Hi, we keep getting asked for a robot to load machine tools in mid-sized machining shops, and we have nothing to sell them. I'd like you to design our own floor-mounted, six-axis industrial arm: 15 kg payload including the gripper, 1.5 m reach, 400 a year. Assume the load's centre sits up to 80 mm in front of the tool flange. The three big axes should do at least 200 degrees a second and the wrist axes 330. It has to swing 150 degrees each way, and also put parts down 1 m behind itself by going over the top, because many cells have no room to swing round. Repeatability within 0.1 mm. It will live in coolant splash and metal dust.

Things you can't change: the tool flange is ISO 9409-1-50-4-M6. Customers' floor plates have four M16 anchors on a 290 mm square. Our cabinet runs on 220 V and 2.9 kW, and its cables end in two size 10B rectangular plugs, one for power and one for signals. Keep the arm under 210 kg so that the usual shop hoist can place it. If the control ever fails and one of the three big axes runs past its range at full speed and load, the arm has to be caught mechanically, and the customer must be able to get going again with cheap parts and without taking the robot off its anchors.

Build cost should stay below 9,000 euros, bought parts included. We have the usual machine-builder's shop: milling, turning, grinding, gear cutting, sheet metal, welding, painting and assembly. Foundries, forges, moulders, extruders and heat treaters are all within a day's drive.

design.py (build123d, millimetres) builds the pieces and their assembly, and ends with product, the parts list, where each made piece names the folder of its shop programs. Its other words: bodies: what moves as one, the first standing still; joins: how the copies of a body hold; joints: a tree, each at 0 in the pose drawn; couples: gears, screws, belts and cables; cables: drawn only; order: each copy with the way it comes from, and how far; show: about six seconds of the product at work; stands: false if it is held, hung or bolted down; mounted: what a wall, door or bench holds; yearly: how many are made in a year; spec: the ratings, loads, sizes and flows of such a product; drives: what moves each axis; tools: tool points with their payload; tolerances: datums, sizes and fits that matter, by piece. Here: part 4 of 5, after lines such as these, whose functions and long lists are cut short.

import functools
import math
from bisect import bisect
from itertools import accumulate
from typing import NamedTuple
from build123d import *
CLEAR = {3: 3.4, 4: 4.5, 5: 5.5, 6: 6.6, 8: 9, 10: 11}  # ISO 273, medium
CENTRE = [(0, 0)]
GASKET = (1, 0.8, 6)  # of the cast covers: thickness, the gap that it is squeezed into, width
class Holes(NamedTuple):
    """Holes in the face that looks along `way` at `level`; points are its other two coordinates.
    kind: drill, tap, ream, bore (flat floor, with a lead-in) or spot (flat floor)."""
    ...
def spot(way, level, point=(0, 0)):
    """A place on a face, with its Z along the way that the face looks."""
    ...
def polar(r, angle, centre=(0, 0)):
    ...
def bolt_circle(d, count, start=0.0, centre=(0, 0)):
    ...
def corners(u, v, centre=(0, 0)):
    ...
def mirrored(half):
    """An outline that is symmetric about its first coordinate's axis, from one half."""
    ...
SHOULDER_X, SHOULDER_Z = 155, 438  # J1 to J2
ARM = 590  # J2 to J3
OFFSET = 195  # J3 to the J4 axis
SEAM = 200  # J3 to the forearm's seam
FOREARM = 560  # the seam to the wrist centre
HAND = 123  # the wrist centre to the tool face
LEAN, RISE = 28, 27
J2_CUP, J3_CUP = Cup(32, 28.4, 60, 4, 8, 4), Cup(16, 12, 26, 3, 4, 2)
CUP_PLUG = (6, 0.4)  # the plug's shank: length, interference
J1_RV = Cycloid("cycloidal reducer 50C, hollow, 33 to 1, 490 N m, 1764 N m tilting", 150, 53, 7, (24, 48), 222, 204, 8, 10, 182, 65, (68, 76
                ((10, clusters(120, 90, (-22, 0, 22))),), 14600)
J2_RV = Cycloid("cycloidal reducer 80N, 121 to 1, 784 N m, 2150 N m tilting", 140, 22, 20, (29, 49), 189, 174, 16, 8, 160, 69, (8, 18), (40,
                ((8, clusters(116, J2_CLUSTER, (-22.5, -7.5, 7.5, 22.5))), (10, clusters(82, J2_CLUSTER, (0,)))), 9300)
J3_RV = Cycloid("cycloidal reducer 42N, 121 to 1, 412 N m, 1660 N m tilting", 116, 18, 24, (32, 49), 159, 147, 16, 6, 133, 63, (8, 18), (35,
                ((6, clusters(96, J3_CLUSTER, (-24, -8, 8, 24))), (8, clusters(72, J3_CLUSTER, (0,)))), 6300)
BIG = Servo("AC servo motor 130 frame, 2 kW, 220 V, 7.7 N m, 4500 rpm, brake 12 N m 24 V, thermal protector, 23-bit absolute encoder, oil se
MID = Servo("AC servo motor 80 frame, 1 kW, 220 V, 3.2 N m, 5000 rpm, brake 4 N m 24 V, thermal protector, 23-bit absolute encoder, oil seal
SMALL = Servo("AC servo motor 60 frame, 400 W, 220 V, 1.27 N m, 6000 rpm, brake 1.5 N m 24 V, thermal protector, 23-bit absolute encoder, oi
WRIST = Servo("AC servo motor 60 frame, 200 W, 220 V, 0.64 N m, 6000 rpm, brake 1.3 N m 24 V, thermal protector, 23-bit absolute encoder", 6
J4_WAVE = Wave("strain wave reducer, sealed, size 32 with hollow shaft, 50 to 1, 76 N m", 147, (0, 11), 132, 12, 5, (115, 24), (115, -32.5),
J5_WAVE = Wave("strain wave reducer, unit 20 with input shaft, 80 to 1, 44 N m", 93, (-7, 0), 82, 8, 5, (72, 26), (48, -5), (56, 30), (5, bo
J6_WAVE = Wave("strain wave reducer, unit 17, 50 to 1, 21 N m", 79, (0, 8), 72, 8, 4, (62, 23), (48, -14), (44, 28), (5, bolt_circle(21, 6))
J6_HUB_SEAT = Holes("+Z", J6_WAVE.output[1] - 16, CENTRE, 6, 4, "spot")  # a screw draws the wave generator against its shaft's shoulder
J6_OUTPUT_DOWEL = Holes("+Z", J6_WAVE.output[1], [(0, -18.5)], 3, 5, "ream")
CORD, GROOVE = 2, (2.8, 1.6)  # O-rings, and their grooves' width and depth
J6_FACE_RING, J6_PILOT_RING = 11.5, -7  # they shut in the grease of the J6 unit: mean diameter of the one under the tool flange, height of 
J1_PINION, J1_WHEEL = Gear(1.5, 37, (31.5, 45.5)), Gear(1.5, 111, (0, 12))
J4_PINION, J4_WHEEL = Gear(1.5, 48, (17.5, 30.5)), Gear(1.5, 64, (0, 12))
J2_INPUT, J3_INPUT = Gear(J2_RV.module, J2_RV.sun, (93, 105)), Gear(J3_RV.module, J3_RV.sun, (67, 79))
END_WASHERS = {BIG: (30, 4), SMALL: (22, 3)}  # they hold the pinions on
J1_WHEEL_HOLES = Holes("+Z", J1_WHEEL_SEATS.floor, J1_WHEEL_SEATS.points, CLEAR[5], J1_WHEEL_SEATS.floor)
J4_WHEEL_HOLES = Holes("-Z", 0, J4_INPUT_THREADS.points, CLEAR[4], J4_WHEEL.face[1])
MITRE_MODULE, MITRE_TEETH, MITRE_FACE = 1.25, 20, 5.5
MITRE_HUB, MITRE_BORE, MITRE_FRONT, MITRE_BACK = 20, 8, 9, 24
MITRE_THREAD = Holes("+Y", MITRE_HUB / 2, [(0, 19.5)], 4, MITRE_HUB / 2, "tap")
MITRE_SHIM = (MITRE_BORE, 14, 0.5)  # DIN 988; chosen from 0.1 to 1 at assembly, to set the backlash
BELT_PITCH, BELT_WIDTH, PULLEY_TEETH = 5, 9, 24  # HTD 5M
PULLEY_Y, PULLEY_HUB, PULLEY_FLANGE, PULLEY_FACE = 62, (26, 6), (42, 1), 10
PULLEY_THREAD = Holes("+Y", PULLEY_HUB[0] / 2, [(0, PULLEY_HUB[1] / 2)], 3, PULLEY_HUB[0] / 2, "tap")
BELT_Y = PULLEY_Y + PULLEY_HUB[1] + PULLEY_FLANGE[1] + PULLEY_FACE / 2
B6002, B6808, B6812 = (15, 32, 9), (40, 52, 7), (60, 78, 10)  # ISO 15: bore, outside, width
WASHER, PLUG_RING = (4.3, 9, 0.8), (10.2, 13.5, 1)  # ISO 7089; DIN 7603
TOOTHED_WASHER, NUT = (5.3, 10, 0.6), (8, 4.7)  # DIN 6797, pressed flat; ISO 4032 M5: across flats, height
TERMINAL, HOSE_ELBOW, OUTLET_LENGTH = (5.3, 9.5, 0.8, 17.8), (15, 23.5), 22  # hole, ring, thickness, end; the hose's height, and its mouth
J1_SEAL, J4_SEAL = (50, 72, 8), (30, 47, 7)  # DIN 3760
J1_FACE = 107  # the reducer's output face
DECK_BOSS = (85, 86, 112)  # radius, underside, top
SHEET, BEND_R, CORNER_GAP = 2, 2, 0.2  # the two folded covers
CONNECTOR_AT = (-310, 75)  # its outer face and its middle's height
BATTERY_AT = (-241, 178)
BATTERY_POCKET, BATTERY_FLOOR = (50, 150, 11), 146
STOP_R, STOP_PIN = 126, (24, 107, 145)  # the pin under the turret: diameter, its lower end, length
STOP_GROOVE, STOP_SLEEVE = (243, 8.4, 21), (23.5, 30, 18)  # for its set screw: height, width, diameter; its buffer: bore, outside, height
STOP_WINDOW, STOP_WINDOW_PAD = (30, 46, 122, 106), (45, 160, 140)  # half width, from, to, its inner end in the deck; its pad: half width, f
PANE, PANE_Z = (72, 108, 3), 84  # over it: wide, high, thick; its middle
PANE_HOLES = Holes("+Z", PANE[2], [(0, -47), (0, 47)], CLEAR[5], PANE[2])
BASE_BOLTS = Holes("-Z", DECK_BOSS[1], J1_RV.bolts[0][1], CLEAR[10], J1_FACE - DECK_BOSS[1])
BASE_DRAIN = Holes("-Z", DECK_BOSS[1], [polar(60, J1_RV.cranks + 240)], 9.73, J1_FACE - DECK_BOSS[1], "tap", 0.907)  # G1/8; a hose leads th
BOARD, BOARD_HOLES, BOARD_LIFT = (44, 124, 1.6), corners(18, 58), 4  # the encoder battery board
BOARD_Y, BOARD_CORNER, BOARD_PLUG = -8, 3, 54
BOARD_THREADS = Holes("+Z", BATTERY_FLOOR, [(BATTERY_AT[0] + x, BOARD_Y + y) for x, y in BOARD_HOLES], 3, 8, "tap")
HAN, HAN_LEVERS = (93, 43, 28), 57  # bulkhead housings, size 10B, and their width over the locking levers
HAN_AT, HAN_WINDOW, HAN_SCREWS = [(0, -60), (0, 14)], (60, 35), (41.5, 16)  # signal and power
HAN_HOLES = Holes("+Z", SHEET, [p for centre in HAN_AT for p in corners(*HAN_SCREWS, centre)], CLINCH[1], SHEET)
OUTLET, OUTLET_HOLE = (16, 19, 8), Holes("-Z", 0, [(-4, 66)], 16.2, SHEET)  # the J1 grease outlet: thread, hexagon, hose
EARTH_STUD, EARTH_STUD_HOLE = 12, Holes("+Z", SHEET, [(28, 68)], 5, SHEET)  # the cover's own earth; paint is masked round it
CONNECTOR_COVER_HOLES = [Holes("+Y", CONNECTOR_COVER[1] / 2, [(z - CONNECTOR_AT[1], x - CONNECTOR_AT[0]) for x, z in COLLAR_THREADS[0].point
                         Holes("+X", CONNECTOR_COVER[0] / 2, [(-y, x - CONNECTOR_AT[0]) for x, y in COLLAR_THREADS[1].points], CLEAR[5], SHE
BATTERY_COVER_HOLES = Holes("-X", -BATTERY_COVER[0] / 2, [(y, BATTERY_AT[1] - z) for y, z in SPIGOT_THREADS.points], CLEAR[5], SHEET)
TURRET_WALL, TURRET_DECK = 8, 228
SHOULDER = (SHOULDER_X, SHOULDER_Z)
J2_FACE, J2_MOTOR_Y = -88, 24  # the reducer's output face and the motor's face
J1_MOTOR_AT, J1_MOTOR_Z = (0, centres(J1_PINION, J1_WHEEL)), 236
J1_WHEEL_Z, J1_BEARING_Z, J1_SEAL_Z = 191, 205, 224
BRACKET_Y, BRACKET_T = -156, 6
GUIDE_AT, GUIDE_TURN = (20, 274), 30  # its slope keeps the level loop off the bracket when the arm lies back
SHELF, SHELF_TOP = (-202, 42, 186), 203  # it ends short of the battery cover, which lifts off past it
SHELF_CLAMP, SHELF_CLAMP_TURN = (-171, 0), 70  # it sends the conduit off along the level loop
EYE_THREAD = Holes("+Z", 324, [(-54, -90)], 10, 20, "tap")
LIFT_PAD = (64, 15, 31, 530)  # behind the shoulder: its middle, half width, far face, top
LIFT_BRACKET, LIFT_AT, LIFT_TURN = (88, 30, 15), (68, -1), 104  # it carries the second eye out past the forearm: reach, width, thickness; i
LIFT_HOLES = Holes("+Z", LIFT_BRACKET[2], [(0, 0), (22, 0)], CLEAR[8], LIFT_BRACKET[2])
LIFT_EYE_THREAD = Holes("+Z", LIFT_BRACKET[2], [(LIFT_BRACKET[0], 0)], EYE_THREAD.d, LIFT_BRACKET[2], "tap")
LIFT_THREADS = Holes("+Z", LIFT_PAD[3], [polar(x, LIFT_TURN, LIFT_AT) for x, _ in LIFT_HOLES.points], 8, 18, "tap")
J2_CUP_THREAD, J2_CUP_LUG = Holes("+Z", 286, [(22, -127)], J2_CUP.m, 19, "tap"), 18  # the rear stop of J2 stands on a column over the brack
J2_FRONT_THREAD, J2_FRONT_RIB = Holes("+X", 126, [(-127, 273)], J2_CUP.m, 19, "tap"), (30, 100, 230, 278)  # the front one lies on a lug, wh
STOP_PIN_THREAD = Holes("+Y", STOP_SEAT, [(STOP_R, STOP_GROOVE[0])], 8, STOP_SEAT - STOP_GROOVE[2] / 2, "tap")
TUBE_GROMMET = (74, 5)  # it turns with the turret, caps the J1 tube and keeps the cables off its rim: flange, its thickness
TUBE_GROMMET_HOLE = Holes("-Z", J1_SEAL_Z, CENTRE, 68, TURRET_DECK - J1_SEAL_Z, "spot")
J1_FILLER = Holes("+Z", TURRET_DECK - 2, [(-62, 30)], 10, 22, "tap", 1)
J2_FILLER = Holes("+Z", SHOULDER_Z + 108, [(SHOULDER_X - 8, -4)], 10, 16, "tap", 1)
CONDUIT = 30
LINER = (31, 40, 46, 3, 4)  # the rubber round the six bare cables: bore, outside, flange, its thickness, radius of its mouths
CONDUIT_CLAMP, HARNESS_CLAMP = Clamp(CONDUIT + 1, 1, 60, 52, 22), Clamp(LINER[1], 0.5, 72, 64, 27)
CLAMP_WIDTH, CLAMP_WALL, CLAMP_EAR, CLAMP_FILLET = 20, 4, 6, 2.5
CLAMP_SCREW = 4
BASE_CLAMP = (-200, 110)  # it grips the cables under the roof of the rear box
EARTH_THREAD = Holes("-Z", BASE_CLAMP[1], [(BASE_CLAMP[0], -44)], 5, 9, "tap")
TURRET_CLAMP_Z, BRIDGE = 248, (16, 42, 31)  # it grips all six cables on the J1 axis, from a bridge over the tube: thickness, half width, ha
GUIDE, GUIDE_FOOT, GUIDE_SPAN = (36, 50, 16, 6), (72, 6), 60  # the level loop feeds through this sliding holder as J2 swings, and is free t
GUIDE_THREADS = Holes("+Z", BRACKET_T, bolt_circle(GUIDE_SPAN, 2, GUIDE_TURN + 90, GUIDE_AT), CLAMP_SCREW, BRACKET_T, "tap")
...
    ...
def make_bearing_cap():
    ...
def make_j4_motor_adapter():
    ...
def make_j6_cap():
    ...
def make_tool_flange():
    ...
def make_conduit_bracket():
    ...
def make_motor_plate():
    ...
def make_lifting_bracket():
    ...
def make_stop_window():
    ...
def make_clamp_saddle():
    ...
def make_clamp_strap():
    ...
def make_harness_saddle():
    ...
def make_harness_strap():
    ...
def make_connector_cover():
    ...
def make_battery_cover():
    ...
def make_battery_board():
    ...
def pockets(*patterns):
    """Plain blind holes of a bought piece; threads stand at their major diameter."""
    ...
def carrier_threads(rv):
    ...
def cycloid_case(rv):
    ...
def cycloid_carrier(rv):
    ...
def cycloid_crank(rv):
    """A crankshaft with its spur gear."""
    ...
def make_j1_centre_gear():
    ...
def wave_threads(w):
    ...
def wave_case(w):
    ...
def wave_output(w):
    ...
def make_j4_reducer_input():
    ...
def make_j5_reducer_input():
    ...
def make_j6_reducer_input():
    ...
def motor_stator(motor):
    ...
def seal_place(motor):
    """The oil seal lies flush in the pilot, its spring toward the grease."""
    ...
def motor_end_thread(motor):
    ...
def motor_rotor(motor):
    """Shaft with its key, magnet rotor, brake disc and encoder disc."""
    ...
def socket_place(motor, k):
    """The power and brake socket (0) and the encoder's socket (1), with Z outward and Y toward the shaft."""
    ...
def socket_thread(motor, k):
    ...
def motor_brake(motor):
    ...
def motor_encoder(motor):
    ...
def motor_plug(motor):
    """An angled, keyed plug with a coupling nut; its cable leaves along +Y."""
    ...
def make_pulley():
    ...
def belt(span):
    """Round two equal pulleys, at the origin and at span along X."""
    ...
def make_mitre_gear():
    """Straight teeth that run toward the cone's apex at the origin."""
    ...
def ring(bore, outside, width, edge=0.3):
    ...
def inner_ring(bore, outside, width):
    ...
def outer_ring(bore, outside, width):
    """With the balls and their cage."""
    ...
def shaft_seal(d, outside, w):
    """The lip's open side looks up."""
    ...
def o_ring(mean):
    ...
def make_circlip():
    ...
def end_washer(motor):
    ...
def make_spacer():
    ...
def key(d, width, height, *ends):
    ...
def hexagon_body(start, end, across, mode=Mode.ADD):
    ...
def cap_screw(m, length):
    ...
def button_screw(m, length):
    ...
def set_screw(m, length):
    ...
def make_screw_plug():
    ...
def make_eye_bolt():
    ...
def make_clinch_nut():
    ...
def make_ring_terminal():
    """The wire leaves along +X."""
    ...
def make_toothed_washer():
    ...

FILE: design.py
def make_earth_stud():  # its flush head isn't drawn
    with BuildPart() as stud:
        r = EARTH_STUD_HOLE.d / 2
        turned([(0, 0), (r, 0), (r, EARTH_STUD - 0.6), (r - 0.6, EARTH_STUD), (0, EARTH_STUD)])
    return stud.part


def make_earth_nut():
    (across, height), r = NUT, EARTH_STUD_HOLE.d / 2
    with BuildPart() as nut:
        hexagon_body(0, height, across)
        turned([(r, 0), (across / 2, 0), (0.6 * across, 0.5), (0.6 * across, height - 0.5), (across / 2, height), (r, height)], mode=Mode.INTERSECT)
    return nut.part


def make_hose_elbow():
    """The hose leaves along +X."""
    (height, reach), d = HOSE_ELBOW, BASE_DRAIN.d
    with BuildPart() as elbow:
        turned([(0, -6), (d / 2 - 0.5, -6), (d / 2, -5.5), (d / 2, 0), (0, 0)])
        hexagon_body(0, 5, 13)
        turned([(0, 5), (7.5, 5), (7.5, height + 7.6, 7), (0, height + 7.6)])
        turned([(0, 0), (7.2, 0), (7.2, reach - 2.5), (6, reach - 2.5), (6, reach), (OUTLET[2] / 2, reach), (OUTLET[2] / 2, 5), (0, 5)], spot("+X", 0, (0, height)))
        slab("Z", -6, height, disc(2.8), mode=Mode.SUBTRACT)
        slab("X", 0, reach, disc(2.8, (0, height)), mode=Mode.SUBTRACT)
    return elbow.part


def make_grease_outlet():
    """Its hexagon lies on the panel, with a blanking plug in it; the hose is pushed in from behind."""
    thread, across, hose = OUTLET
    with BuildPart() as fitting:
        hexagon_body(0, 6, across)
        turned([(0, 10), (6, 10), (6, 0), (thread / 2, 0), (thread / 2, 0.6 - OUTLET_LENGTH), (thread / 2 - 0.6, -OUTLET_LENGTH), (hose / 2, -OUTLET_LENGTH), (hose / 2, 0), (0, 0)])
    return fitting.part


def make_outlet_nut():
    with BuildPart() as nut:
        hexagon_body(0, 2.5, OUTLET[1])
        slab("Z", 0, 2.5, disc(OUTLET[0] / 2), mode=Mode.SUBTRACT)
    return nut.part


def make_conduit_grommet():
    """It closes the cover round the conduit's fitting."""
    r, bore = CONDUIT_HOLE.d / 2, (FITTING[3] - 1) / 2
    with BuildPart() as grommet:
        turned([(bore, -9), (r - 1, -9), (r, -8), (r, 0), (r + 2.5, 0), (r + 2.5, 2), (bore, 2)])
    return grommet.part


def make_conduit_fitting():
    """Its claws lock the conduit, and its insert grips the cables inside; both are drawn as one with the body."""
    (thread, across, height, body, end), r, bore = FITTING, FITTING_THREAD.d / 2, CONDUIT / 2
    with BuildPart() as fitting:
        hexagon_body(0, height, across)
        turned([(0, -thread), (r - 1, -thread), (r, 1 - thread), (r, height), (body / 2, height), (body / 2, end - 1), (body / 2 - 1, end), (0, end)])
        turned([(0, -thread), (bore - 1.5, -thread), (bore - 1.5, height), (bore, height), (bore, end - 2), (bore + 1.5, end), (0, end)], mode=Mode.SUBTRACT)
    return fitting.part


def make_conduit_guide():
    """The conduit slides along X, between two bell mouths; its hinged halves are drawn as one."""
    (bore, outside, width, mouth), (length, thick) = GUIDE, GUIDE_FOOT
    r, half, axis = bore / 2, width / 2, spot("+X", 0, (0, outside / 2))
    with BuildPart() as guide:
        slab("X", -half, half, disc(outside / 2, (0, outside / 2)))
        slab("Z", 0, thick, outline(corners(half, length / 2), 4))
        turned([(0, -half - 1), (r + mouth + 0.5, -half - 1), (r + mouth + 0.5, -half), (r, -half, mouth), (r, half, mouth), (r + mouth + 0.5, half), (r + mouth + 0.5, half + 1), (0, half + 1)], axis, Mode.SUBTRACT)
        pockets(Holes("+Z", thick, bolt_circle(GUIDE_SPAN, 2, 90), CLEAR[CLAMP_SCREW], thick))
    return guide.part


def make_tube_grommet():
    (flange, thick), r, bore, deep, room = TUBE_GROMMET, TUBE_GROMMET_HOLE.d / 2, LINER[0] / 2 + 0.5, TUBE_GROMMET_HOLE.depth - 0.5, TUBE[0] / 2 + 1
    with BuildPart() as grommet:
        turned([(bore, 0, 2), (room, 0), (room, -deep), (r - 0.7, -deep), (r, 0.7 - deep), (r, 0), (flange / 2, 0), (flange / 2, thick, 2), (bore, thick, 2)])
    return grommet.part


def make_cable_clip():
    """The leads run along X through its loop; its screw stands at the origin."""
    bore, band, width, offset = CLIP
    centre, r = (offset, bore / 2 + band), bore / 2 + band
    with BuildPart() as clip:
        slab("X", -width / 2, width / 2, disc(r, centre))
        slab("Z", 0, 2 * band, rectangle(-width / 2, width / 2, -6, offset))
        slab("X", -width / 2, width / 2, disc(bore / 2, centre), mode=Mode.SUBTRACT)
        pockets(Holes("+Z", 2 * band, CENTRE, CLEAR[CLIP_THREAD.d], 2 * band))
    return clip.part


def cup_plug(cup):
    (shank, grip), top = CUP_PLUG, cup.length + cup.pad
    r = (cup.bore + grip) / 2
    with BuildPart() as plug:
        turned([(0, cup.length - shank), (r - 1, cup.length - shank), (r, cup.length - shank + 1), (r, cup.length), (cup.d / 2, cup.length), (cup.d / 2, top, cup.pad / 2), (0, top)])
    return plug.part


def make_clamp_liner():
    """Its flanges lie either side of the clamp, and keep the cables off the metal's edges."""
    (bore, outside, flange, thick, mouth), half = LINER, CLAMP_WIDTH / 2
    with BuildPart() as liner:
        turned([(bore / 2, -half - thick, mouth), (flange / 2, -half - thick), (flange / 2, -half), (outside / 2, -half), (outside / 2, half), (flange / 2, half), (flange / 2, half + thick), (bore / 2, half + thick, mouth)], spot("+X", 0))
    return liner.part


def dowel(d, length):
    with BuildPart() as pin:
        r = d / 2
        turned([(0, 0), (r - 0.4, 0), (r, 1), (r, length - 1), (r - 0.4, length), (0, length)])
    return pin.part


def make_cable_gland():
    """Body and dome nut are drawn as one."""
    (thread, across, height, dome, end), r = GLAND, GLAND_THREAD.d / 2
    with BuildPart() as gland:
        hexagon_body(0, height, across)
        hexagon_body(height + 4, end - 7, across)
        turned([(0, -thread), (r - 1, -thread), (r, 1 - thread), (r, height + 4), (dome / 2, height + 4), (dome / 2, end, 4), (0, end)])
        slab("Z", -thread, end, disc(GLAND_INSERT[0] / 2), mode=Mode.SUBTRACT)
    return gland.part


def lead_bush(d, length, circle, leads):
    """Rubber with a hole for each lead, which is laid in through a slit; the slits aren't drawn."""
    r = d / 2
    with BuildPart() as bush:
        turned([(0, -length), (r - 1, -length), (r, 1 - length), (r, 0), (0, 0)])
        cut(*(Holes("+Z", 0, [polar(circle, angle)], lead, length) for lead, angle in leads))
    return bush.part


def make_bulkhead_connector():
    """The flange lies on z = 0; the hood's seat stands up between two locking levers, the insert reaches down through the panel."""
    (x, y, top), (u, v), half = HAN, HAN_WINDOW, HAN_LEVERS / 2
    with BuildPart() as socket:
        slab("Z", 0, 4, outline(corners(x / 2, y / 2), 4))
        slab("Z", 4, top, outline(corners(u / 2 + 5, y / 2), 5))
        for end, side in corners(1, 1):
            slab("Y", side * (y / 2 - 1), side * half, disc(3, (end * 16, 12)))
            slab("Y", side * (half - 4), side * half, teardrop((end * 16, 12), 6, (end * (u / 2 + 6), top - 4), 3))
        for end in (-1, 1):
            slab("Y", -half, half, disc(1.5, (end * (u / 2 + 6), top - 4)))
        slab("Z", 8, top, outline(corners(u / 2 + 2, y / 2 - 3), 3), mode=Mode.SUBTRACT)
        slab("Z", -16, top - 4, outline(corners(u / 2 - 2, v / 2 - 3.5), 2))
        pockets(Holes("+Z", top - 4, [(7.5 * j, 7 * i) for i in (-1, 0, 1) for j in range(-3, 4)], 3, 10), Holes("+Z", 4, corners(*HAN_SCREWS), CLEAR[4], 4))
    return socket.part


def plug_body(kind, code, top, play=0.0):
    """With the rib of its axis, if it has one."""
    x, y = (size / 2 + play for size in kind.size)
    slab("Z", 0, top, outline(corners(x, y)))
    if code:
        slab("Z", 0, LEAD_SOCKET, rectangle(code - CODE_RIB / 2 - play, code + CODE_RIB / 2 + play, 0, y + CODE_RIB))
    if kind.post:
        slab("Z", 0, LEAD_SOCKET, disc(kind.post / 2 - play), mode=Mode.SUBTRACT)


def lead_plug(kind, code=0):
    """It stands on its socket's floor; the lead leaves along +Z, and the latch lies toward +Y."""
    width, thick, gap, barb = LEAD_LATCH
    root, inner = kind.size[1] / 2 - 1, kind.size[1] / 2 + gap
    outer, tip = inner + thick, PLUG_LENGTH - 4
    with BuildPart() as plug:
        plug_body(kind, code, PLUG_LENGTH)
        slab("X", -width / 2, width / 2, outline([(root, 0), (outer, 0), (outer, 4), (outer + barb, LEAD_SOCKET - 2), (outer, LEAD_SOCKET - 2), (outer, tip), (inner, tip), (inner, 1), (root, 1)]))
    return plug.part


def lead_socket(kind, code=0):
    """The room of a plug, with the catch for its barb."""
    (width, thick, gap, barb), play = LEAD_LATCH, 0.1
    root, outer = kind.size[1] / 2 - 1, kind.size[1] / 2 + gap + thick + play
    with BuildPart(mode=Mode.PRIVATE) as room:
        plug_body(kind, code, LEAD_SOCKET, play)
        slab("X", -width / 2 - play, width / 2 + play, outline([(root, 0), (outer + barb, 0), (outer + barb, LEAD_SOCKET - 2 + play), (outer, LEAD_SOCKET - 2 + play), (outer, LEAD_SOCKET), (root, LEAD_SOCKET)]))
    return room.part


def junction_sockets():
    """Kind, code and place of each, by its plug's name."""
    first, pitch = JUNCTION_COLUMNS
    leads = {f"{joint} {use} plug": (kind, code, (first + k * pitch, y)) for k, (joint, code) in enumerate(CODES.items()) for use, kind, y in zip(USES, (POWER_PLUG, ENCODER_PLUG), JUNCTION_ROWS)}
    harness = {f"Harness {use} plug": (kind, 0, at) for use, kind, at in zip(USES, HARNESS_PLUGS, HARNESS_SOCKETS)}
    return {name: (kind, code, Pos(x, y, JUNCTION[2] - LEAD_SOCKET) * Rot(Z=180 * (y < 0))) for name, (kind, code, (x, y)) in (leads | harness).items()}


def wrist_sockets():
    names = [f"{joint} {use} plug" for joint in ("J5", "J6") for use in USES]
    return {name: (*junction_sockets()[name][:2], spot("+X", WRIST_BLOCK[0] / 2 - LEAD_SOCKET, (y, WRIST_SOCKET_Y))) for name, y in zip(names, WRIST_SOCKETS)}


def socket_rooms(sockets):
    return [place * lead_socket(kind, code) for kind, code, place in sockets.values()]


def make_junction():
    """The harness plugs into this block, and parts in it for the four upper motors."""
    (x, y, z), rooms = JUNCTION, socket_rooms(junction_sockets())
    with BuildPart() as block:
        slab("Z", 0, z, outline(corners(x / 2, y / 2), 1))
        add(rooms, mode=Mode.SUBTRACT)
        pockets(Holes("+Z", z, JUNCTION_SCREWS, 7.5, z - 3), Holes("+Z", 3, JUNCTION_SCREWS, CLEAR[4], 3))
    return block.part


def make_wrist_block():
    """It bridges the fork's window on two feet; the leads from the elbow are moulded into its back."""
    (x, y, low, top), rooms, span = WRIST_BLOCK, socket_rooms(wrist_sockets()), WRIST_BLOCK_THREADS.points[1][1]
    with BuildPart() as block:
        slab("X", -x / 2, x / 2, outline([(v, u) for u, v in mirrored([(top, y / 2), (low + 3, y / 2), (low + 3, span + 4.5), (0, span + 4.5), (0, y / 2), (low, y / 2)])]))
        add(rooms, mode=Mode.SUBTRACT)
        pockets(Holes("+Z", low + 3, [(0, -span), (0, span)], CLEAR[4], low + 3))
    return block.part


# ================================================================ places


def meshing(teeth, bearing, mate):
    """The turn of a mate that lies at a bearing from a gear whose first tooth is on +X."""
    return Rot(Z=bearing + 180 - 180 / mate + bearing * teeth / mate)


def crank_places(rv, carrier):
    return [carrier * Pos(*p) * meshing(rv.sun, rv.cranks + 120 * k, rv.planet) for k, p in enumerate(rv.crank_points)]


def on(frame, holes, lift=0.0):
    return [frame * place for place in holes.places(lift)]


def behind(frame, holes):
    """At the far ends of holes, looking the other way."""
    return [place * FLIP for place in on(frame, holes, -holes.depth)]


FLOOR, FLIP = Location(), Rot(X=180)
ARM_AT = Pos(SHOULDER_X, 0, SHOULDER_Z) * Rot(0, -90 - LEAN, 0)
ELBOW_AT = Pos((ARM_AT * Pos(ARM, 0, 0)).position) * Rot(0, -RISE, 0)
FOREARM_AT = ELBOW_AT * Pos(SEAM, 0, OFFSET)
WRIST_AT = FOREARM_AT * Pos(FOREARM, 0, 0)
OUTPUT_AT, TOOL_AT, QUILL_AT = FOREARM_AT * spot("+X", 0), WRIST_AT * spot("+X", HAND), WRIST_AT * spot("-Y", 0)

J1_UNIT = Pos(0, 0, J1_FACE)
J2_CASE, J2_CARRIER = spot("+Y", J2_FACE, SHOULDER), ARM_AT * spot("+Y", J2_FACE)
J3_CASE, J3_CARRIER = ELBOW_AT * spot("+Y", J3_FACE), ARM_AT * spot("+Y", J3_FACE, (ARM, 0))
J4_UNIT, J5_UNIT, J6_UNIT = ELBOW_AT * spot("+X", J4_SEAT, J4_AXIS), WRIST_AT * spot("-Y", J5_SEAT), WRIST_AT * spot("+X", TILT_FRONT)
CRANKS = {"J1": crank_places(J1_RV, J1_UNIT), "J2": crank_places(J2_RV, J2_CARRIER), "J3": crank_places(J3_RV, J3_CARRIER)}
J1_WHEEL_AT, J4_WHEEL_AT = Pos(0, 0, J1_WHEEL_Z), ELBOW_AT * spot("+X", J4_WHEEL_X, J4_AXIS)
TUBE_AT, SLEEVE_AT = Pos(0, 0, DECK_BOSS[1]), FOREARM_AT * spot("-X", OUTPUT_Z[2])

HALF_TOOTH = Rot(Z=180 / PULLEY_TEETH)
PLATES = [WRIST_AT * spot("+Y", PLATE_Y, (J5_MOTOR_X, 0)), WRIST_AT * spot("-Y", -PLATE_Y, (J6_MOTOR_X, 0))]
STATORS = {"J1": Pos(*J1_MOTOR_AT, J1_MOTOR_Z) * Rot(Z=180) * FLIP, "J2": spot("-Y", J2_MOTOR_Y, SHOULDER) * Rot(Z=-90), "J3": ELBOW_AT * spot("-Y", J3_MOTOR_Y) * Rot(Z=90),
           "J4": ELBOW_AT * spot("+X", HEAD_X[0], J4_MOTOR_AT), "J5": PLATES[0] * Rot(Z=-90), "J6": PLATES[1] * Rot(Z=90)}
ROTORS = {"J1": Pos(*J1_MOTOR_AT, J1_MOTOR_Z) * meshing(J1_WHEEL.teeth, 90, J1_PINION.teeth) * FLIP, "J2": J2_CARRIER * Pos(0, 0, J2_MOTOR_Y - J2_FACE) * FLIP,
          "J3": J3_CARRIER * Pos(0, 0, J3_MOTOR_Y - J3_FACE) * FLIP, "J4": STATORS["J4"] * meshing(J4_WHEEL.teeth, J4_MOTOR_TURN, J4_PINION.teeth),
          "J5": PLATES[0] * HALF_TOOTH, "J6": PLATES[1] * HALF_TOOTH}
ENCODERS = {**STATORS, "J1": STATORS["J1"] * Rot(Z=90)}  # the cap of J1 is turned a quarter, to the far side
MOTORS = {"J1": (BIG, "Large servo", 1), "J2": (BIG, "Large servo", 2), "J3": (MID, "J3 servo", 1), "J4": (SMALL, "J4 servo", 1), "J5": (WRIST, "Wrist servo", 1), "J6": (WRIST, "Wrist servo", 2)}
J5_INPUT_AT = WRIST_AT * spot("+Y", J5_SEAT) * HALF_TOOTH * FLIP
SHAFTS = [QUILL_AT * HALF_TOOTH, WRIST_AT * spot("+X", 0) * Rot(Z=180 / MITRE_TEETH - 180 / PULLEY_TEETH)]
SHAFT_BEARINGS_AT = [shaft * Pos(0, 0, z) for shaft in SHAFTS for z in SHAFT_BEARINGS]
PULLEYS = [ROTORS["J5"] * Pos(0, 0, PULLEY_Y - PLATE_Y), J5_INPUT_AT * FLIP * Pos(0, 0, PULLEY_Y - J5_SEAT), ROTORS["J6"] * Pos(0, 0, PULLEY_Y - PLATE_Y), SHAFTS[0] * Pos(0, 0, PULLEY_Y)]

CONNECTOR_COVER_AT = Location(Plane((CONNECTOR_AT[0], 0, CONNECTOR_AT[1]), x_dir=(0, 0, 1), z_dir=(1, 0, 0)))
CONNECTORS = [CONNECTOR_COVER_AT * Pos(*p) * FLIP for p in HAN_AT]
BATTERY_COVER_AT, BOARD_AT = Pos(BATTERY_AT[0], 0, BATTERY_AT[1]) * FLIP, Pos(BATTERY_AT[0], BOARD_Y, BATTERY_FLOOR + BOARD_LIFT)

BRACKET_AT, JUNCTION_PLACE = spot("-Y", BRACKET_Y), ELBOW_AT * spot("-Y", JUNCTION_THREADS.floor, JUNCTION_AT)
GLAND_AT, BUSH_AT = on(ELBOW_AT, GLAND_THREAD)[0], on(FOREARM_AT, NECK_BUSH)[0] * Rot(Z=360 * COIL_TURNS)
CLAMPS = [Pos(*SHELF_CLAMP, SHELF_TOP) * Rot(Z=SHELF_CLAMP_TURN), *(ARM_AT * spot("-Y", ARM_CLAMP_SEAT, (x, 0)) for x in ARM_CLAMPS)]
HARNESS_CLAMPS = [spot("-X", HARNESS_CLAMP.axis, (0, TURRET_CLAMP_Z)) * Rot(Z=-90), spot("-Z", BASE_CLAMP[1], (BASE_CLAMP[0], 0))]
GUIDE_PLACE = BRACKET_AT * Pos(*GUIDE_AT, BRACKET_T) * Rot(Z=GUIDE_TURN)
J2_CUPS, J3_CUPS, STOP_PIN_AT = J2_CUP_THREAD.places() + J2_FRONT_THREAD.places(), [ARM_AT * h.frame for h in J3_CUP_THREADS], Pos(STOP_R, 0, STOP_PIN[1])
PANE_AT, LIFT_PLACE = spot("+Y", STOP_WINDOW_PAD[1], (0, PANE_Z)), Pos(*LIFT_AT, LIFT_PAD[3]) * Rot(Z=LIFT_TURN)
DOWELS = [place for frame, h in ((ELBOW_AT, HEAD_DOWELS), (OUTPUT_AT, OUTPUT_DOWEL), (FOREARM_AT, NECK_DOWEL)) for place in on(frame, h, 1 - h.depth)]
RIM_AT = ELBOW_AT * spot("-Y", BOX_RIM)
FITTING_AT, CLIP_PLACE = on(RIM_AT, FITTING_THREAD)[0], on(ELBOW_AT, CLIP_THREAD)[0] * Rot(Z=180)
WRIST_BLOCK_AT = WRIST_AT * spot("+Y", PLATE_Y, (WRIST_BLOCK_X, 0))
LEAD_PLUGS = {name: [frame * sockets[name][2] for frame, sockets in ((JUNCTION_PLACE, junction_sockets()), (WRIST_BLOCK_AT, wrist_sockets())) if name in sockets] for name in junction_sockets()}
GASKET_SINK = Pos(0, 0, (GASKET[1] - GASKET[0]) / 2)
EARTH_AT, HOSE_ELBOW_AT = (h.places()[0] * Rot(Z=180) for h in (EARTH_THREAD, BASE_DRAIN))
EARTHS = [EARTH_AT, on(CONNECTOR_COVER_AT, EARTH_STUD_HOLE)[0] * Rot(Z=-90)]
TERMINALS = [at * Pos(0, 0, TOOTHED_WASHER[2]) for at in EARTHS]
OUTLET_AT, CONDUIT_GROMMET_AT = on(CONNECTOR_COVER_AT, OUTLET_HOLE)[0], ELBOW_AT * spot("+Y", CONDUIT_BOSS[1], CONDUIT_HOLE.points[0])
PLATE_WASHERS = [plate * Pos(*p, PLATE[2]) for plate in PLATES for p in PLATE_SLOTS]
# J1 to J4 each have a grease inlet and an outlet; a tenth of each room stays air, and the outlet stays open through filling and a warm-up run.
# The mitre gears are greased through one plug.
PLUGS = [*(("turret", *on(FLOOR, h)) for h in (J1_FILLER, J2_FILLER)), *(("lower arm", *on(ARM_AT, h)) for h in ARM_PLUGS),
         *(("elbow", *on(ELBOW_AT, h)) for h in (J3_FILLER, J4_FILLER, J4_OUTLET)), ("forearm", *on(FOREARM_AT, FOREARM_PLUG)), ("wrist", *on(WRIST_AT, J6_FILLER))]


class Screws(NamedTuple):
    """A set of screws; `bodies` share them out in equal parts."""

    bodies: str
    m: int
    length: int
    places: list
    painted: bool = False
    standard: str = "ISO4762"


def motor_screws(*joints):
    return [place for j in joints for place in on(STATORS[j], Holes("-Z", -MOTORS[j][0].flange, bolt_circle(MOTORS[j][0].pcd, 4, 45), 0, 0))]


def case_screws(rv, case):
    return on(case, Holes("-Z", rv.flange[0], rv.case_points, 0, 0))


def end_screw(joint, height):
    return [ROTORS[joint] * Pos(0, 0, height)]


# Cap screws are class 12.9 and button heads 10.9; all but the earth screw and the stop window's go in with thread lock.
# The carriers' faces and that of the J5 output, round their screws, and the joints of the J4 gear case get liquid gasket, which isn't drawn
SCREWS = {
    "J1 case screw": Screws("turret", J1_RV.m, 40, case_screws(J1_RV, J1_UNIT)),
    "J1 carrier screw": Screws("base", 10, 40, on(FLOOR, BASE_BOLTS)),
    "J1 wheel screw with thread lock": Screws("J1 centre gear", 5, 12, on(J1_WHEEL_AT, J1_WHEEL_HOLES)),
    "J1 pinion screw with thread lock": Screws("J1 rotor", BIG.end, 25, end_screw("J1", J1_PINION.face[1] + END_WASHERS[BIG][1])),
    "J1 stop set screw": Screws("turret", STOP_PIN_THREAD.d, 12, on(FLOOR, STOP_PIN_THREAD, 12 - STOP_PIN_THREAD.depth), False, "ISO4026"),
    "Stop window screw": Screws("base", 5, 10, on(PANE_AT, PANE_HOLES), True, "ISO7380"),
    "J2 cup screw": Screws("turret", J2_CUP.m, 20, [p for at in J2_CUPS for p in on(at, J2_CUP.holes)]),
    "J3 cup screw": Screws("lower arm", J3_CUP.m, 10, [p for at in J3_CUPS for p in on(at, J3_CUP.holes)]),
    "Lifting bracket screw": Screws("turret", LIFT_THREADS.d, 30, on(LIFT_PLACE, LIFT_HOLES), True),
    "Earth screw": Screws("base", 5, 8, [TERMINALS[0] * Pos(0, 0, TERMINAL[2])]),
    "Tube screw": Screws("base", 5, 14, on(TUBE_AT, TUBE_HOLES)),
    "Large servo screw": Screws("turret", BIG.m, 25, motor_screws("J1", "J2")),
    "J2 case screw": Screws("turret", J2_RV.m, 35, case_screws(J2_RV, J2_CASE)),
    "J2 gear screw with thread lock": Screws("J2 rotor", BIG.end, 80, end_screw("J2", J2_INPUT.face[1])),
    "J2 outer screw": Screws("lower arm", 8, 40, on(ARM_AT, ARM_BOLTS[0]), True),
    "J2 inner screw": Screws("lower arm", 10, 40, on(ARM_AT, ARM_BOLTS[1]), True),
    "J3 outer screw": Screws("lower arm", 6, 30, on(ARM_AT, ARM_BOLTS[2]), True),
    "J3 inner screw": Screws("lower arm", 8, 35, on(ARM_AT, ARM_BOLTS[3]), True),
    "J3 case screw": Screws("elbow", J3_RV.m, 30, case_screws(J3_RV, J3_CASE), True),
    "J3 gear screw with thread lock": Screws("J3 rotor", MID.end, 55, end_screw("J3", J3_INPUT.face[1])),
    "J3 servo screw": Screws("elbow", MID.m, 16, motor_screws("J3")),
    "J3 stop screw": Screws("elbow", STOP, 25, on(ELBOW_AT, PIN_THREAD), True),
    "J4 servo screw": Screws("elbow", SMALL.m, 14, motor_screws("J4")),
    "Adapter screw": Screws("elbow", 4, 16, on(STATORS["J4"], ADAPTER_HOLES)),
    "J4 pinion screw with thread lock": Screws("J4 rotor", SMALL.end, 16, end_screw("J4", J4_PINION.face[1] + END_WASHERS[SMALL][1])),
    "J4 wheel screw with thread lock": Screws("J4 input", 4, 18, on(J4_WHEEL_AT, J4_WHEEL_HOLES)),
    "J4 housing screw": Screws("elbow", 6, 20, on(ELBOW_AT, J4_HOUSING_HOLES), True),
    "J4 case screw": Screws("elbow", J4_WAVE.m, 20, on(ELBOW_AT, J4_THREADS, J4_WAVE.flange[1])),
    "J4 output screw": Screws("forearm", 5, 20, on(OUTPUT_AT, OUTPUT_HOLES)),
    "Sleeve screw": Screws("forearm", 4, 12, on(SLEEVE_AT, SLEEVE_HOLES)),
    "Forearm screw": Screws("forearm", 6, 35, behind(FOREARM_AT, FOREARM_HOLES), True),
    "Fork screw": Screws("forearm", 6, 30, behind(FOREARM_AT, NECK_HOLES)),
    "J5 case screw": Screws("forearm", J5_WAVE.m, 16, on(WRIST_AT, J5_THREADS, -J5_WAVE.flange[0])),
    "J5 output screw": Screws("wrist", 5, 16, behind(WRIST_AT, TILT_HOLES)),
    "Pinion housing screw": Screws("wrist", 4, 12, on(QUILL_AT, QUILL_HOLES)),
    "Bearing cap screw": Screws("forearm", 4, 14, on(QUILL_AT, CAP_HOLES)),
    "J6 case screw": Screws("wrist", J6_WAVE.m, 25, on(J6_UNIT, J6_CAP_HOLES), True),
    "J6 hub screw with thread lock": Screws("J6 input", SHAFT_THREAD.d, 16, on(J6_UNIT, J6_HUB_SEAT, -J6_HUB_SEAT.depth)),
    "Tool flange screw": Screws("flange", 5, 12, on(TOOL_AT, TOOL_HOLES)),
    "Wrist servo screw": Screws("forearm", WRIST.m, 12, motor_screws("J5", "J6")),
    "Motor plate screw": Screws("forearm", 4, 16, [at * Pos(0, 0, WASHER[2]) for at in PLATE_WASHERS]),
    "Pulley set screw with thread lock": Screws("J5 rotor, J5 input, J6 rotor, J6 pinion", 3, 6, [p for at in PULLEYS for p in on(at, PULLEY_THREAD, (WRIST.shaft[0] - PULLEY_HUB[0]) / 2 + 6)], False, "ISO4026"),
    "Mitre gear set screw with thread lock": Screws("J6 pinion, J6 input", 4, 6, [p for at in SHAFTS for p in on(at, MITRE_THREAD, (MITRE_BORE - MITRE_HUB) / 2 + 6)], False, "ISO4026"),
    "Wrist cover screw": Screws("forearm", 4, 12, behind(WRIST_AT, LID_HOLES) + behind(WRIST_AT * FLIP, LID_HOLES), True),
    "Elbow cover screw": Screws("elbow", 6, 30, behind(ELBOW_AT, COVER_HOLES), True),
    "Junction screw": Screws("elbow", 4, 8, [JUNCTION_PLACE * Pos(*p, 3) for p in JUNCTION_SCREWS]),
    "Conduit plate screw": Screws("elbow", 5, 16, on(RIM_AT, CONDUIT_PLATE_HOLES)),
    "Clip screw": Screws("elbow", CLIP_THREAD.d, 10, [CLIP_PLACE * Pos(0, 0, 2 * CLIP[1])]),
    "Wrist block screw": Screws("forearm", 4, 12, on(WRIST_AT, WRIST_BLOCK_THREADS, WRIST_BLOCK[2] + 3)),
    "Guide screw": Screws("turret", CLAMP_SCREW, 12, on(BRACKET_AT, GUIDE_THREADS, GUIDE_FOOT[1]), True),
    "Bracket screw": Screws("turret", 6, 16, on(BRACKET_AT, BRACKET_HOLES), True, "ISO7380"),
    "Clamp screw": Screws("turret, lower arm, lower arm", CLAMP_SCREW, 35, [p for at in CLAMPS for p in on(at, CONDUIT_CLAMP.holes)], True),
    "Harness screw": Screws("turret, base", CLAMP_SCREW, 40, [p for at in HARNESS_CLAMPS for p in on(at, HARNESS_CLAMP.holes)]),
    "Connector screw": Screws("base", 4, 8, [at * Pos(0, 0, 4) for at in behind(CONNECTOR_COVER_AT, HAN_HOLES)]),
    "Connector cover screw": Screws("base", 5, 10, [p for h in CONNECTOR_COVER_HOLES for p in on(CONNECTOR_COVER_AT, h)], True, "ISO7380"),
    "Battery cover screw": Screws("base", 5, 8, on(BATTERY_COVER_AT, BATTERY_COVER_HOLES), True, "ISO7380"),
    "Board screw": Screws("base", 3, 12, on(FLOOR, BOARD_THREADS, BOARD_LIFT + BOARD[2])),
}
FACE_RING = Pos(0, 0, CORD / 2 - GROOVE[1])
O_RINGS = {  # body, mean diameter, places
    "J1 face O-ring": ("base", J1_RV.rings[0][0], [J1_UNIT * Pos(0, 0, J1_RV.rings[0][1])]),
    "J1 pilot O-ring": ("turret", J1_RV.rings[1][0], [J1_UNIT * Pos(0, 0, J1_RV.rings[1][1])]),
    "J2 face O-ring": ("lower arm", J2_RV.rings[0][0], [J2_CARRIER * Pos(0, 0, J2_RV.rings[0][1])]),
    "J2 pilot O-ring": ("turret", J2_RV.rings[1][0], [J2_CASE * Pos(0, 0, J2_RV.rings[1][1])]),
    "J3 face O-ring": ("lower arm", J3_RV.rings[0][0], [J3_CARRIER * Pos(0, 0, J3_RV.rings[0][1])]),
    "J3 pilot O-ring": ("elbow", J3_RV.rings[1][0], [J3_CASE * Pos(0, 0, J3_RV.rings[1][1])]),
    "Tube O-ring": ("base", TUBE[5][0] - 2 * GROOVE[1] + CORD, [TUBE_AT * Pos(0, 0, TUBE_RING)]),
    "Large servo O-ring": ("turret", BIG.pilot[0] + 5, [STATORS["J1"] * FACE_RING, STATORS["J2"] * FACE_RING]),
    "J3 servo O-ring": ("elbow", MID.pilot[0] + 5, [STATORS["J3"] * FACE_RING]),
    "J4 servo O-ring": ("elbow", SMALL.pilot[0] + 5, [STATORS["J4"] * FACE_RING]),
    "Adapter O-ring": ("elbow", ADAPTER_RING, [STATORS["J4"] * Pos(0, 0, ADAPTER[1]) * FACE_RING]),
    "Pinion housing O-ring": ("wrist", QUILL_BORE.d - 2 * GROOVE[1] + CORD, [QUILL_AT * Pos(0, 0, QUILL_RING)]),
    "J6 face O-ring": ("flange", J6_FACE_RING, [J6_UNIT * Pos(0, 0, J6_WAVE.output[1]) * FACE_RING]),
    "J6 pilot O-ring": ("wrist", J6_PILOT.d - 2 * GROOVE[1] + CORD, [J6_UNIT * Pos(0, 0, J6_PILOT_RING)]),
}


def screws(name):
    s = SCREWS[name]
    screw = {"ISO4762": cap_screw, "ISO7380": button_screw, "ISO4026": set_screw}[s.standard](s.m, s.length)
    return [place * screw for place in s.places]


def o_rings(name):
    _, mean, places = O_RINGS[name]
    seal = o_ring(mean)
    return [place * seal for place in places]


def plugs(name):
    return each(LEAD_PLUGS[name], lead_plug(*junction_sockets()[name][:2]))


def each(places, piece):
    return [place * piece for place in places]


def plug_places(*joints):
    return [(STATORS, ENCODERS)[k][j] * socket_place(MOTORS[j][0], k) * Rot(Z=90 * (j == "J3")) for j in joints for k in (0, 1)]


if __name__ == "__main__":
    large, small = [STATORS["J1"], STATORS["J2"]], [STATORS["J5"], STATORS["J6"]]
    assembly = Compound(children=[
        FLOOR * make_base(),  # Base-1
        TUBE_AT * make_j1_cable_tube(),  # J1 cable tube-1
        CONNECTOR_COVER_AT * make_connector_cover(),  # Connector cover-1
        CONNECTORS[0] * make_bulkhead_connector(),  # Signal connector-1
        CONNECTORS[1] * make_bulkhead_connector(),  # Power connector-1
        *each(on(CONNECTOR_COVER_AT, HAN_HOLES), make_clinch_nut()),  # Clinch nut
        *each(EARTHS, make_toothed_washer()),  # Toothed lock washer
        *each(TERMINALS, make_ring_terminal()),  # Earth terminal
        EARTHS[1] * Pos(0, 0, -SHEET) * make_earth_stud(),  # Earth stud-1
        TERMINALS[1] * Pos(0, 0, TERMINAL[2]) * make_earth_nut(),  # Earth nut-1
        HOSE_ELBOW_AT * make_hose_elbow(),  # Hose elbow-1
        OUTLET_AT * make_grease_outlet(),  # Grease outlet-1
        behind(CONNECTOR_COVER_AT, OUTLET_HOLE)[0] * make_outlet_nut(),  # Outlet nut-1
        BATTERY_COVER_AT * make_battery_cover(),  # Battery cover-1
        BOARD_AT * make_battery_board(),  # Battery board-1
        *each(BOARD_THREADS.places(), make_spacer()),  # Board spacer
        PANE_AT * make_stop_window(),  # Stop window-1
        J1_UNIT * cycloid_carrier(J1_RV),  # J1 reducer carrier-1
        J1_UNIT * cycloid_case(J1_RV),  # J1 reducer case-1
        *each(CRANKS["J1"], cycloid_crank(J1_RV)),  # J1 reducer crank

        J1_UNIT * make_j1_centre_gear(),  # J1 reducer centre gear-1
        J1_WHEEL_AT * make_j1_wheel(),  # J1 wheel-1
        Pos(0, 0, J1_BEARING_Z) * inner_ring(*B6812),  # J1 bearing inner ring-1
        Pos(0, 0, J1_BEARING_Z) * outer_ring(*B6812),  # J1 bearing outer ring-1
        Pos(0, 0, J1_SEAL_Z) * FLIP * shaft_seal(*J1_SEAL),  # J1 lip seal-1
        FLOOR * make_turret(),  # Turret-1
        LIFT_PLACE * make_lifting_bracket(),  # Lifting bracket-1
        *each(EYE_THREAD.places() + on(LIFT_PLACE, LIFT_EYE_THREAD), make_eye_bolt()),  # Eye bolt
        BRACKET_AT * make_conduit_bracket(),  # Conduit bracket-1
        *each(CLAMPS, make_clamp_saddle()),  # Clamp saddle
        *each(CLAMPS, make_clamp_strap()),  # Clamp strap
        *each(HARNESS_CLAMPS, make_harness_saddle()),  # Harness saddle
        *each(HARNESS_CLAMPS, make_harness_strap()),  # Harness strap
        *each([at * Pos(0, 0, HARNESS_CLAMP.axis) for at in HARNESS_CLAMPS], make_clamp_liner()),  # Harness liner
        GUIDE_PLACE * make_conduit_guide(),  # Conduit guide-1
        Pos(0, 0, TURRET_DECK) * make_tube_grommet(),  # Tube grommet-1
        STOP_PIN_AT * make_j1_stop_pin(),  # J1 stop pin-1
        STOP_PIN_AT * Pos(0, 0, 3) * ring(*STOP_SLEEVE),  # J1 buffer sleeve-1
        *each(J2_CUPS, make_j2_crush_cup()),  # J2 crush cup
        *each(J2_CUPS, cup_plug(J2_CUP)),  # J2 buffer
        *each(large, motor_stator(BIG)),  # Large servo stator
        *each([ROTORS["J1"], ROTORS["J2"]], motor_rotor(BIG)),  # Large servo rotor
        *each([at * seal_place(BIG) for at in large], shaft_seal(*BIG.seal)),  # Large servo seal
        *each(large, motor_brake(BIG)),  # Large servo brake
        *each([ENCODERS["J1"], ENCODERS["J2"]], motor_encoder(BIG)),  # Large servo encoder
        *each(plug_places("J1", "J2"), motor_plug(BIG)),  # Large plug
        ROTORS["J1"] * make_j1_pinion(),  # J1 pinion-1
        ROTORS["J1"] * Pos(0, 0, J1_PINION.face[1]) * end_washer(BIG),  # J1 end washer-1
        ROTORS["J2"] * make_j2_input_gear(),  # J2 input gear-1
        J2_CASE * cycloid_case(J2_RV),  # J2 reducer case-1
        J2_CARRIER * cycloid_carrier(J2_RV),  # J2 reducer carrier-1
        *each(CRANKS["J2"], cycloid_crank(J2_RV)),  # J2 reducer crank
        ARM_AT * make_lower_arm(),  # Lower arm-1
        *each(J3_CUPS, make_j3_crush_cup()),  # J3 crush cup
        *each(J3_CUPS, cup_plug(J3_CUP)),  # J3 buffer
        J3_CARRIER * cycloid_carrier(J3_RV),  # J3 reducer carrier-1
        *each(CRANKS["J3"], cycloid_crank(J3_RV)),  # J3 reducer crank
        J3_CASE * cycloid_case(J3_RV),  # J3 reducer case-1
        ELBOW_AT * make_elbow_housing(),  # Elbow housing-1
        ELBOW_AT * make_elbow_cover(),  # Elbow cover-1
        ELBOW_AT * make_j4_housing(),  # J4 housing-1
        *each(DOWELS, dowel(HEAD_DOWELS.d, DOWEL)),  # Dowel
        RIM_AT * GASKET_SINK * make_elbow_gasket(),  # Elbow gasket-1
        RIM_AT * make_conduit_plate(),  # Conduit plate-1
        FITTING_AT * make_conduit_fitting(),  # Conduit fitting-1
        CLIP_PLACE * make_cable_clip(),  # Cable clip-1
        *plugs("Harness power plug"),  # Harness power plug
        *plugs("Harness encoder plug"),  # Harness encoder plug
        *plugs("J3 power plug"),  # J3 power plug
        *plugs("J3 encoder plug"),  # J3 encoder plug
        *plugs("J4 power plug"),  # J4 power plug
        *plugs("J4 encoder plug"),  # J4 encoder plug
        *plugs("J5 power plug"),  # J5 power plug
        *plugs("J5 encoder plug"),  # J5 encoder plug
        *plugs("J6 power plug"),  # J6 power plug
        *plugs("J6 encoder plug"),  # J6 encoder plug
        JUNCTION_PLACE * make_junction(),  # Junction block-1
        GLAND_AT * make_cable_gland(),  # Cable gland-1
        GLAND_AT * Pos(0, 0, GLAND[4]) * lead_bush(*GLAND_INSERT, GLAND_LEADS),  # Gland insert-1
        CONDUIT_GROMMET_AT * make_conduit_grommet(),  # Conduit grommet-1
        STATORS["J4"] * make_j4_motor_adapter(),  # J4 motor adapter-1
        STATORS["J3"] * motor_stator(MID),  # J3 servo stator-1
        ROTORS["J3"] * motor_rotor(MID),  # J3 servo rotor-1
        STATORS["J3"] * seal_place(MID) * shaft_seal(*MID.seal),  # J3 servo seal-1
        STATORS["J3"] * motor_brake(MID),  # J3 servo brake-1
        STATORS["J3"] * motor_encoder(MID),  # J3 servo encoder-1
        *each(plug_places("J3"), motor_plug(MID)),  # Small plug
        ROTORS["J3"] * make_j3_input_gear(),  # J3 input gear-1
        STATORS["J4"] * motor_stator(SMALL),  # J4 servo stator-1
        ROTORS["J4"] * motor_rotor(SMALL),  # J4 servo rotor-1
        STATORS["J4"] * seal_place(SMALL) * shaft_seal(*SMALL.seal),  # J4 servo seal-1
        STATORS["J4"] * motor_brake(SMALL),  # J4 servo brake-1
        STATORS["J4"] * motor_encoder(SMALL),  # J4 servo encoder-1
        ROTORS["J4"] * make_j4_pinion(),  # J4 pinion-1
        ROTORS["J4"] * Pos(0, 0, J4_PINION.face[1]) * end_washer(SMALL),  # J4 end washer-1
        J4_WHEEL_AT * make_j4_wheel(),  # J4 wheel-1
        ELBOW_AT * spot("+X", J4_SEAL_X, J4_AXIS) * shaft_seal(*J4_SEAL),  # J4 lip seal-1
        J4_UNIT * make_j4_reducer_input(),  # J4 reducer input-1
        J4_UNIT * wave_case(J4_WAVE),  # J4 reducer case-1
        J4_UNIT * wave_output(J4_WAVE),  # J4 reducer output-1
        OUTPUT_AT * make_j4_output_flange(),  # J4 output flange-1
        SLEEVE_AT * make_j4_cable_sleeve(),  # J4 cable sleeve-1
        FOREARM_AT * make_forearm(),  # Forearm-1
        BUSH_AT * lead_bush(NECK_BUSH.d + BUSH_GRIP, NECK_BUSH.depth, BUSH_CIRCLE, WRIST_LEADS),  # Neck bush-1
        WRIST_AT * make_wrist_fork(),  # Wrist fork-1
        *each([WRIST_AT, WRIST_AT * FLIP], make_wrist_cover()),  # Wrist cover
        *each([at * spot("-Y", -FORK_Y) * GASKET_SINK for at in (WRIST_AT, WRIST_AT * FLIP)], make_wrist_gasket()),  # Wrist gasket
        WRIST_BLOCK_AT * make_wrist_block(),  # Wrist socket block-1
        *each(PLATES, make_motor_plate()),  # Motor plate
        *each(PLATE_WASHERS, ring(*WASHER)),  # Plate washer
        *each(small, motor_stator(WRIST)),  # Wrist servo stator
        *each([ROTORS["J5"], ROTORS["J6"]], motor_rotor(WRIST)),  # Wrist servo rotor
        *each(small, motor_brake(WRIST)),  # Wrist servo brake
        *each(small, motor_encoder(WRIST)),  # Wrist servo encoder
        *each(PULLEYS, make_pulley()),  # Pulley
        PLATES[0] * Pos(0, 0, BELT_Y - PLATE_Y) * belt(-J5_MOTOR_X),  # J5 belt-1
        PLATES[1] * Pos(0, 0, BELT_Y - PLATE_Y) * belt(-J6_MOTOR_X),  # J6 belt-1
        J5_INPUT_AT * make_j5_reducer_input(),  # J5 reducer input-1
        J5_UNIT * wave_case(J5_WAVE),  # J5 reducer case-1
        J5_UNIT * wave_output(J5_WAVE),  # J5 reducer output-1
        WRIST_AT * make_tilt_housing(),  # Tilt housing-1
        QUILL_AT * make_pinion_housing(),  # Pinion housing-1
        QUILL_AT * Pos(0, 0, CAP_BEARING_Y) * inner_ring(*B6808),  # J5 bearing inner ring-1
        QUILL_AT * Pos(0, 0, CAP_BEARING_Y) * outer_ring(*B6808),  # J5 bearing outer ring-1
        QUILL_AT * make_bearing_cap(),  # Bearing cap-1
        *each(SHAFTS, make_bevel_shaft()),  # Bevel shaft
        *each(SHAFTS, make_mitre_gear()),  # Mitre gear
        *each(SHAFTS, key(*SHAFT_KEYS[0])),  # Key
        *each(SHAFTS, key(*SHAFT_KEYS[1])),  # Mitre key
        *each([shaft * Pos(0, 0, MITRE_BACK) for shaft in SHAFTS], ring(*MITRE_SHIM)),  # Mitre shim
        *each(SHAFT_BEARINGS_AT, inner_ring(*B6002)),  # Shaft bearing inner ring
        *each(SHAFT_BEARINGS_AT, outer_ring(*B6002)),  # Shaft bearing outer ring
        *each([shaft * Pos(0, 0, CIRCLIP_AT + CIRCLIP[1] - CIRCLIP[2]) for shaft in SHAFTS], make_circlip()),  # Circlip
        SHAFTS[1] * Pos(0, 0, TILT_FRONT) * make_j6_reducer_input(),  # J6 reducer input-1
        J6_UNIT * wave_case(J6_WAVE),  # J6 reducer case-1
        J6_UNIT * wave_output(J6_WAVE),  # J6 reducer output-1
        J6_UNIT * make_j6_cap(),  # J6 cap-1
        TOOL_AT * make_tool_flange(),  # Tool flange-1
        on(J6_UNIT, J6_OUTPUT_DOWEL, -SMALL_DOWEL / 2)[0] * dowel(J6_OUTPUT_DOWEL.d, SMALL_DOWEL),  # Tool flange dowel-1
        *each([at for _, at in PLUGS], ring(*PLUG_RING)),  # Sealing ring
        *each([at * Pos(0, 0, PLUG_RING[2]) for _, at in PLUGS], make_screw_plug()),  # Screw plug
        *o_rings("J1 face O-ring"),  # J1 face O-ring
        *o_rings("J1 pilot O-ring"),  # J1 pilot O-ring
        *o_rings("J2 face O-ring"),  # J2 face O-ring
        *o_rings("J2 pilot O-ring"),  # J2 pilot O-ring
        *o_rings("J3 face O-ring"),  # J3 face O-ring
        *o_rings("J3 pilot O-ring"),  # J3 pilot O-ring
        *o_rings("Tube O-ring"),  # Tube O-ring
        *o_rings("Large servo O-ring"),  # Large servo O-ring
        *o_rings("J3 servo O-ring"),  # J3 servo O-ring
        *o_rings("J4 servo O-ring"),  # J4 servo O-ring
        *o_rings("Adapter O-ring"),  # Adapter O-ring
        *o_rings("Pinion housing O-ring"),  # Pinion housing O-ring
        *o_rings("J6 face O-ring"),  # J6 face O-ring
        *o_rings("J6 pilot O-ring"),  # J6 pilot O-ring
        *screws("J1 case screw"),  # J1 case screw
        *screws("J1 carrier screw"),  # J1 carrier screw
        *screws("J1 wheel screw with thread lock"),  # J1 wheel screw with thread lock
        *screws("J1 pinion screw with thread lock"),  # J1 pinion screw with thread lock
        *screws("J1 stop set screw"),  # J1 stop set screw
        *screws("Stop window screw"),  # Stop window screw
        *screws("J2 cup screw"),  # J2 cup screw
        *screws("J3 cup screw"),  # J3 cup screw
        *screws("Lifting bracket screw"),  # Lifting bracket screw
        *screws("Earth screw"),  # Earth screw
        *screws("Tube screw"),  # Tube screw
        *screws("Large servo screw"),  # Large servo screw
        *screws("J2 case screw"),  # J2 case screw
        *screws("J2 gear screw with thread lock"),  # J2 gear screw with thread lock
        *screws("J2 outer screw"),  # J2 outer screw
        *screws("J2 inner screw"),  # J2 inner screw
        *screws("J3 outer screw"),  # J3 outer screw
        *screws("J3 inner screw"),  # J3 inner screw
        *screws("J3 case screw"),  # J3 case screw
        *screws("J3 gear screw with thread lock"),  # J3 gear screw with thread lock
        *screws("J3 servo screw"),  # J3 servo screw
        *screws("J3 stop screw"),  # J3 stop screw
        *screws("J4 servo screw"),  # J4 servo screw
        *screws("Adapter screw"),  # Adapter screw
        *screws("J4 pinion screw with thread lock"),  # J4 pinion screw with thread lock
        *screws("J4 wheel screw with thread lock"),  # J4 wheel screw with thread lock
        *screws("J4 housing screw"),  # J4 housing screw
        *screws("J4 case screw"),  # J4 case screw
        *screws("J4 output screw"),  # J4 output screw
        *screws("Sleeve screw"),  # Sleeve screw
        *screws("Forearm screw"),  # Forearm screw
        *screws("Fork screw"),  # Fork screw
        *screws("J5 case screw"),  # J5 case screw
        *screws("J5 output screw"),  # J5 output screw
        *screws("Pinion housing screw"),  # Pinion housing screw
        *screws("Bearing cap screw"),  # Bearing cap screw
        *screws("J6 case screw"),  # J6 case screw
        *screws("J6 hub screw with thread lock"),  # J6 hub screw with thread lock
        *screws("Tool flange screw"),  # Tool flange screw
        *screws("Wrist servo screw"),  # Wrist servo screw
        *screws("Motor plate screw"),  # Motor plate screw
        *screws("Pulley set screw with thread lock"),  # Pulley set screw with thread lock
        *screws("Mitre gear set screw with thread lock"),  # Mitre gear set screw with thread lock
        *screws("Wrist cover screw"),  # Wrist cover screw
        *screws("Elbow cover screw"),  # Elbow cover screw
        *screws("Junction screw"),  # Junction screw
        *screws("Conduit plate screw"),  # Conduit plate screw
        *screws("Clip screw"),  # Clip screw
        *screws("Wrist block screw"),  # Wrist block screw
        *screws("Guide screw"),  # Guide screw
        *screws("Bracket screw"),  # Bracket screw
        *screws("Clamp screw"),  # Clamp screw
        *screws("Harness screw"),  # Harness screw
        *screws("Connector screw"),  # Connector screw
        *screws("Connector cover screw"),  # Connector cover screw
        *screws("Battery cover screw"),  # Battery cover screw
        *screws("Board screw"),  # Board screw
    ])


# ================================================================ the product

ORANGE, BLACK, STEEL, ALUMINIUM = "#f05a28 paint", "black paint", "steel", "aluminium"
IRON, CAST_ALUMINIUM, GEAR_STEEL, BAR, SHAFT_STEEL = "ductile iron", "aluminium A356", "case-hardening steel 16MnCr5", "aluminium 6061-T6", "alloy steel 42CrMo4"
MADE = {
    **dict.fromkeys(["Base", "Turret", "Lower arm"], (IRON, ORANGE)),
    **dict.fromkeys(["Elbow housing", "J4 housing", "Elbow cover", "Forearm", "Wrist fork", "Wrist cover", "Tilt housing"], (CAST_ALUMINIUM, ORANGE)),
    **dict.fromkeys(["J1 pinion", "J1 wheel", "J4 pinion", "J4 wheel", "J2 input gear", "J3 input gear"], (GEAR_STEEL, STEEL)),
    **dict.fromkeys(["J1 cable tube", "J4 cable sleeve", "Pinion housing"], ("steel C45", STEEL)),
    **dict.fromkeys(["J4 output flange", "J6 cap", "Clamp saddle", "Clamp strap"], (BAR, ORANGE)),
    **dict.fromkeys(["Bearing cap", "Motor plate"], (BAR, ALUMINIUM)),
    **dict.fromkeys(["Connector cover", "Battery cover"], ("steel DC01", ORANGE)),
    "Bevel shaft": (SHAFT_STEEL, STEEL), "Tool flange": ("steel C45", "blackened steel"), "Conduit bracket": ("mild steel S235", ORANGE), "Battery board": ("FR4", "green plastic"),
    "J4 motor adapter": (BAR, ALUMINIUM), "Conduit plate": (BAR, ALUMINIUM), "J1 stop pin": (SHAFT_STEEL, STEEL),
    **dict.fromkeys(["Elbow gasket", "Wrist gasket"], ("rubber NBR", "black rubber")),
    **dict.fromkeys(["J2 crush cup", "J3 crush cup"], ("aluminium 6063-T6", ORANGE)), **dict.fromkeys(["Harness saddle", "Harness strap"], (BAR, ALUMINIUM)),
    "Lifting bracket": ("structural steel S355", ORANGE), "Stop window": ("PC", "clear"),
}


def threads(*patterns):
    return [{"male": False, "d": h.d, "pitch": h.pitch, "from": xyz(place), "to": xyz(place, z=-h.depth)} for h in patterns for place in h.places()]


def male(d, pitch, start, end):
    return [{"male": True, "d": d, "pitch": pitch, "from": [0, 0, start], "to": [0, 0, end]}]


def bought(name, material=STEEL, finish=None, grams=None, tapped=None):
    return {"bought": name, "material": material, "finish": finish or material, **({"grams": round(grams)} if grams else {}), **({"threads": tapped} if tapped else {})}


def servo_pieces(name, motor):
    sockets = [[socket_thread(motor, k)] if motor.socket else None for k in (0, 1)]
    return {f"{name} stator": bought(motor.name, STEEL, BLACK, 0.55 * motor.grams), f"{name} brake": bought(motor.name, STEEL, BLACK, 0.18 * motor.grams, sockets[0]),
            f"{name} rotor": bought(motor.name, STEEL, STEEL, 0.23 * motor.grams, threads(motor_end_thread(motor)) if motor.end else None),
            f"{name} encoder": bought(motor.name, ALUMINIUM, BLACK, 0.04 * motor.grams, sockets[1]), **({f"{name} seal": bought(motor.name, "rubber NBR", "black rubber")} if motor.seal else {})}


def cycloid_pieces(joint, rv, carrier=0.5, finish="blackened steel"):
    return {f"{joint} reducer case": bought(rv.name, STEEL, finish, 0.455 * rv.grams), f"{joint} reducer crank": bought(rv.name, grams=0.015 * rv.grams),
            f"{joint} reducer carrier": bought(rv.name, STEEL, STEEL, carrier * rv.grams, threads(*carrier_threads(rv)))}


def wave_pieces(joint, w, finish, tapped=None):
    return {f"{joint} reducer case": bought(w.name, STEEL, finish, 0.75 * w.grams), f"{joint} reducer output": bought(w.name, STEEL, finish, 0.185 * w.grams, threads(wave_threads(w))),
            f"{joint} reducer input": bought(w.name, STEEL, STEEL, 0.065 * w.grams, tapped)}


def bearing_pieces(name, catalogue):
    return {f"{name} {side} ring": {"bought": catalogue, "material": STEEL} for side in ("inner", "outer")}


def plug_piece(motor, amps):
    tapped = [{"male": False, "d": motor.socket, "pitch": 1, "from": [0, 0, 3], "to": [0, 0, 14]}]
    return bought(f"angled servo plug M{motor.socket}, keyed, 630 V {amps} A", "zinc", BLACK, 3 * motor.socket, tapped)


def belt_piece(span):
    return bought(f"timing belt HTD 5M, {2 * span + PULLEY_TEETH * BELT_PITCH} long, {BELT_WIDTH} wide", "rubber CR", "black rubber")


CABLE_GLAND = "cable gland M32x1.5 with a slit insert for four leads of 7, 6, 5 and 5 mm, IP65"
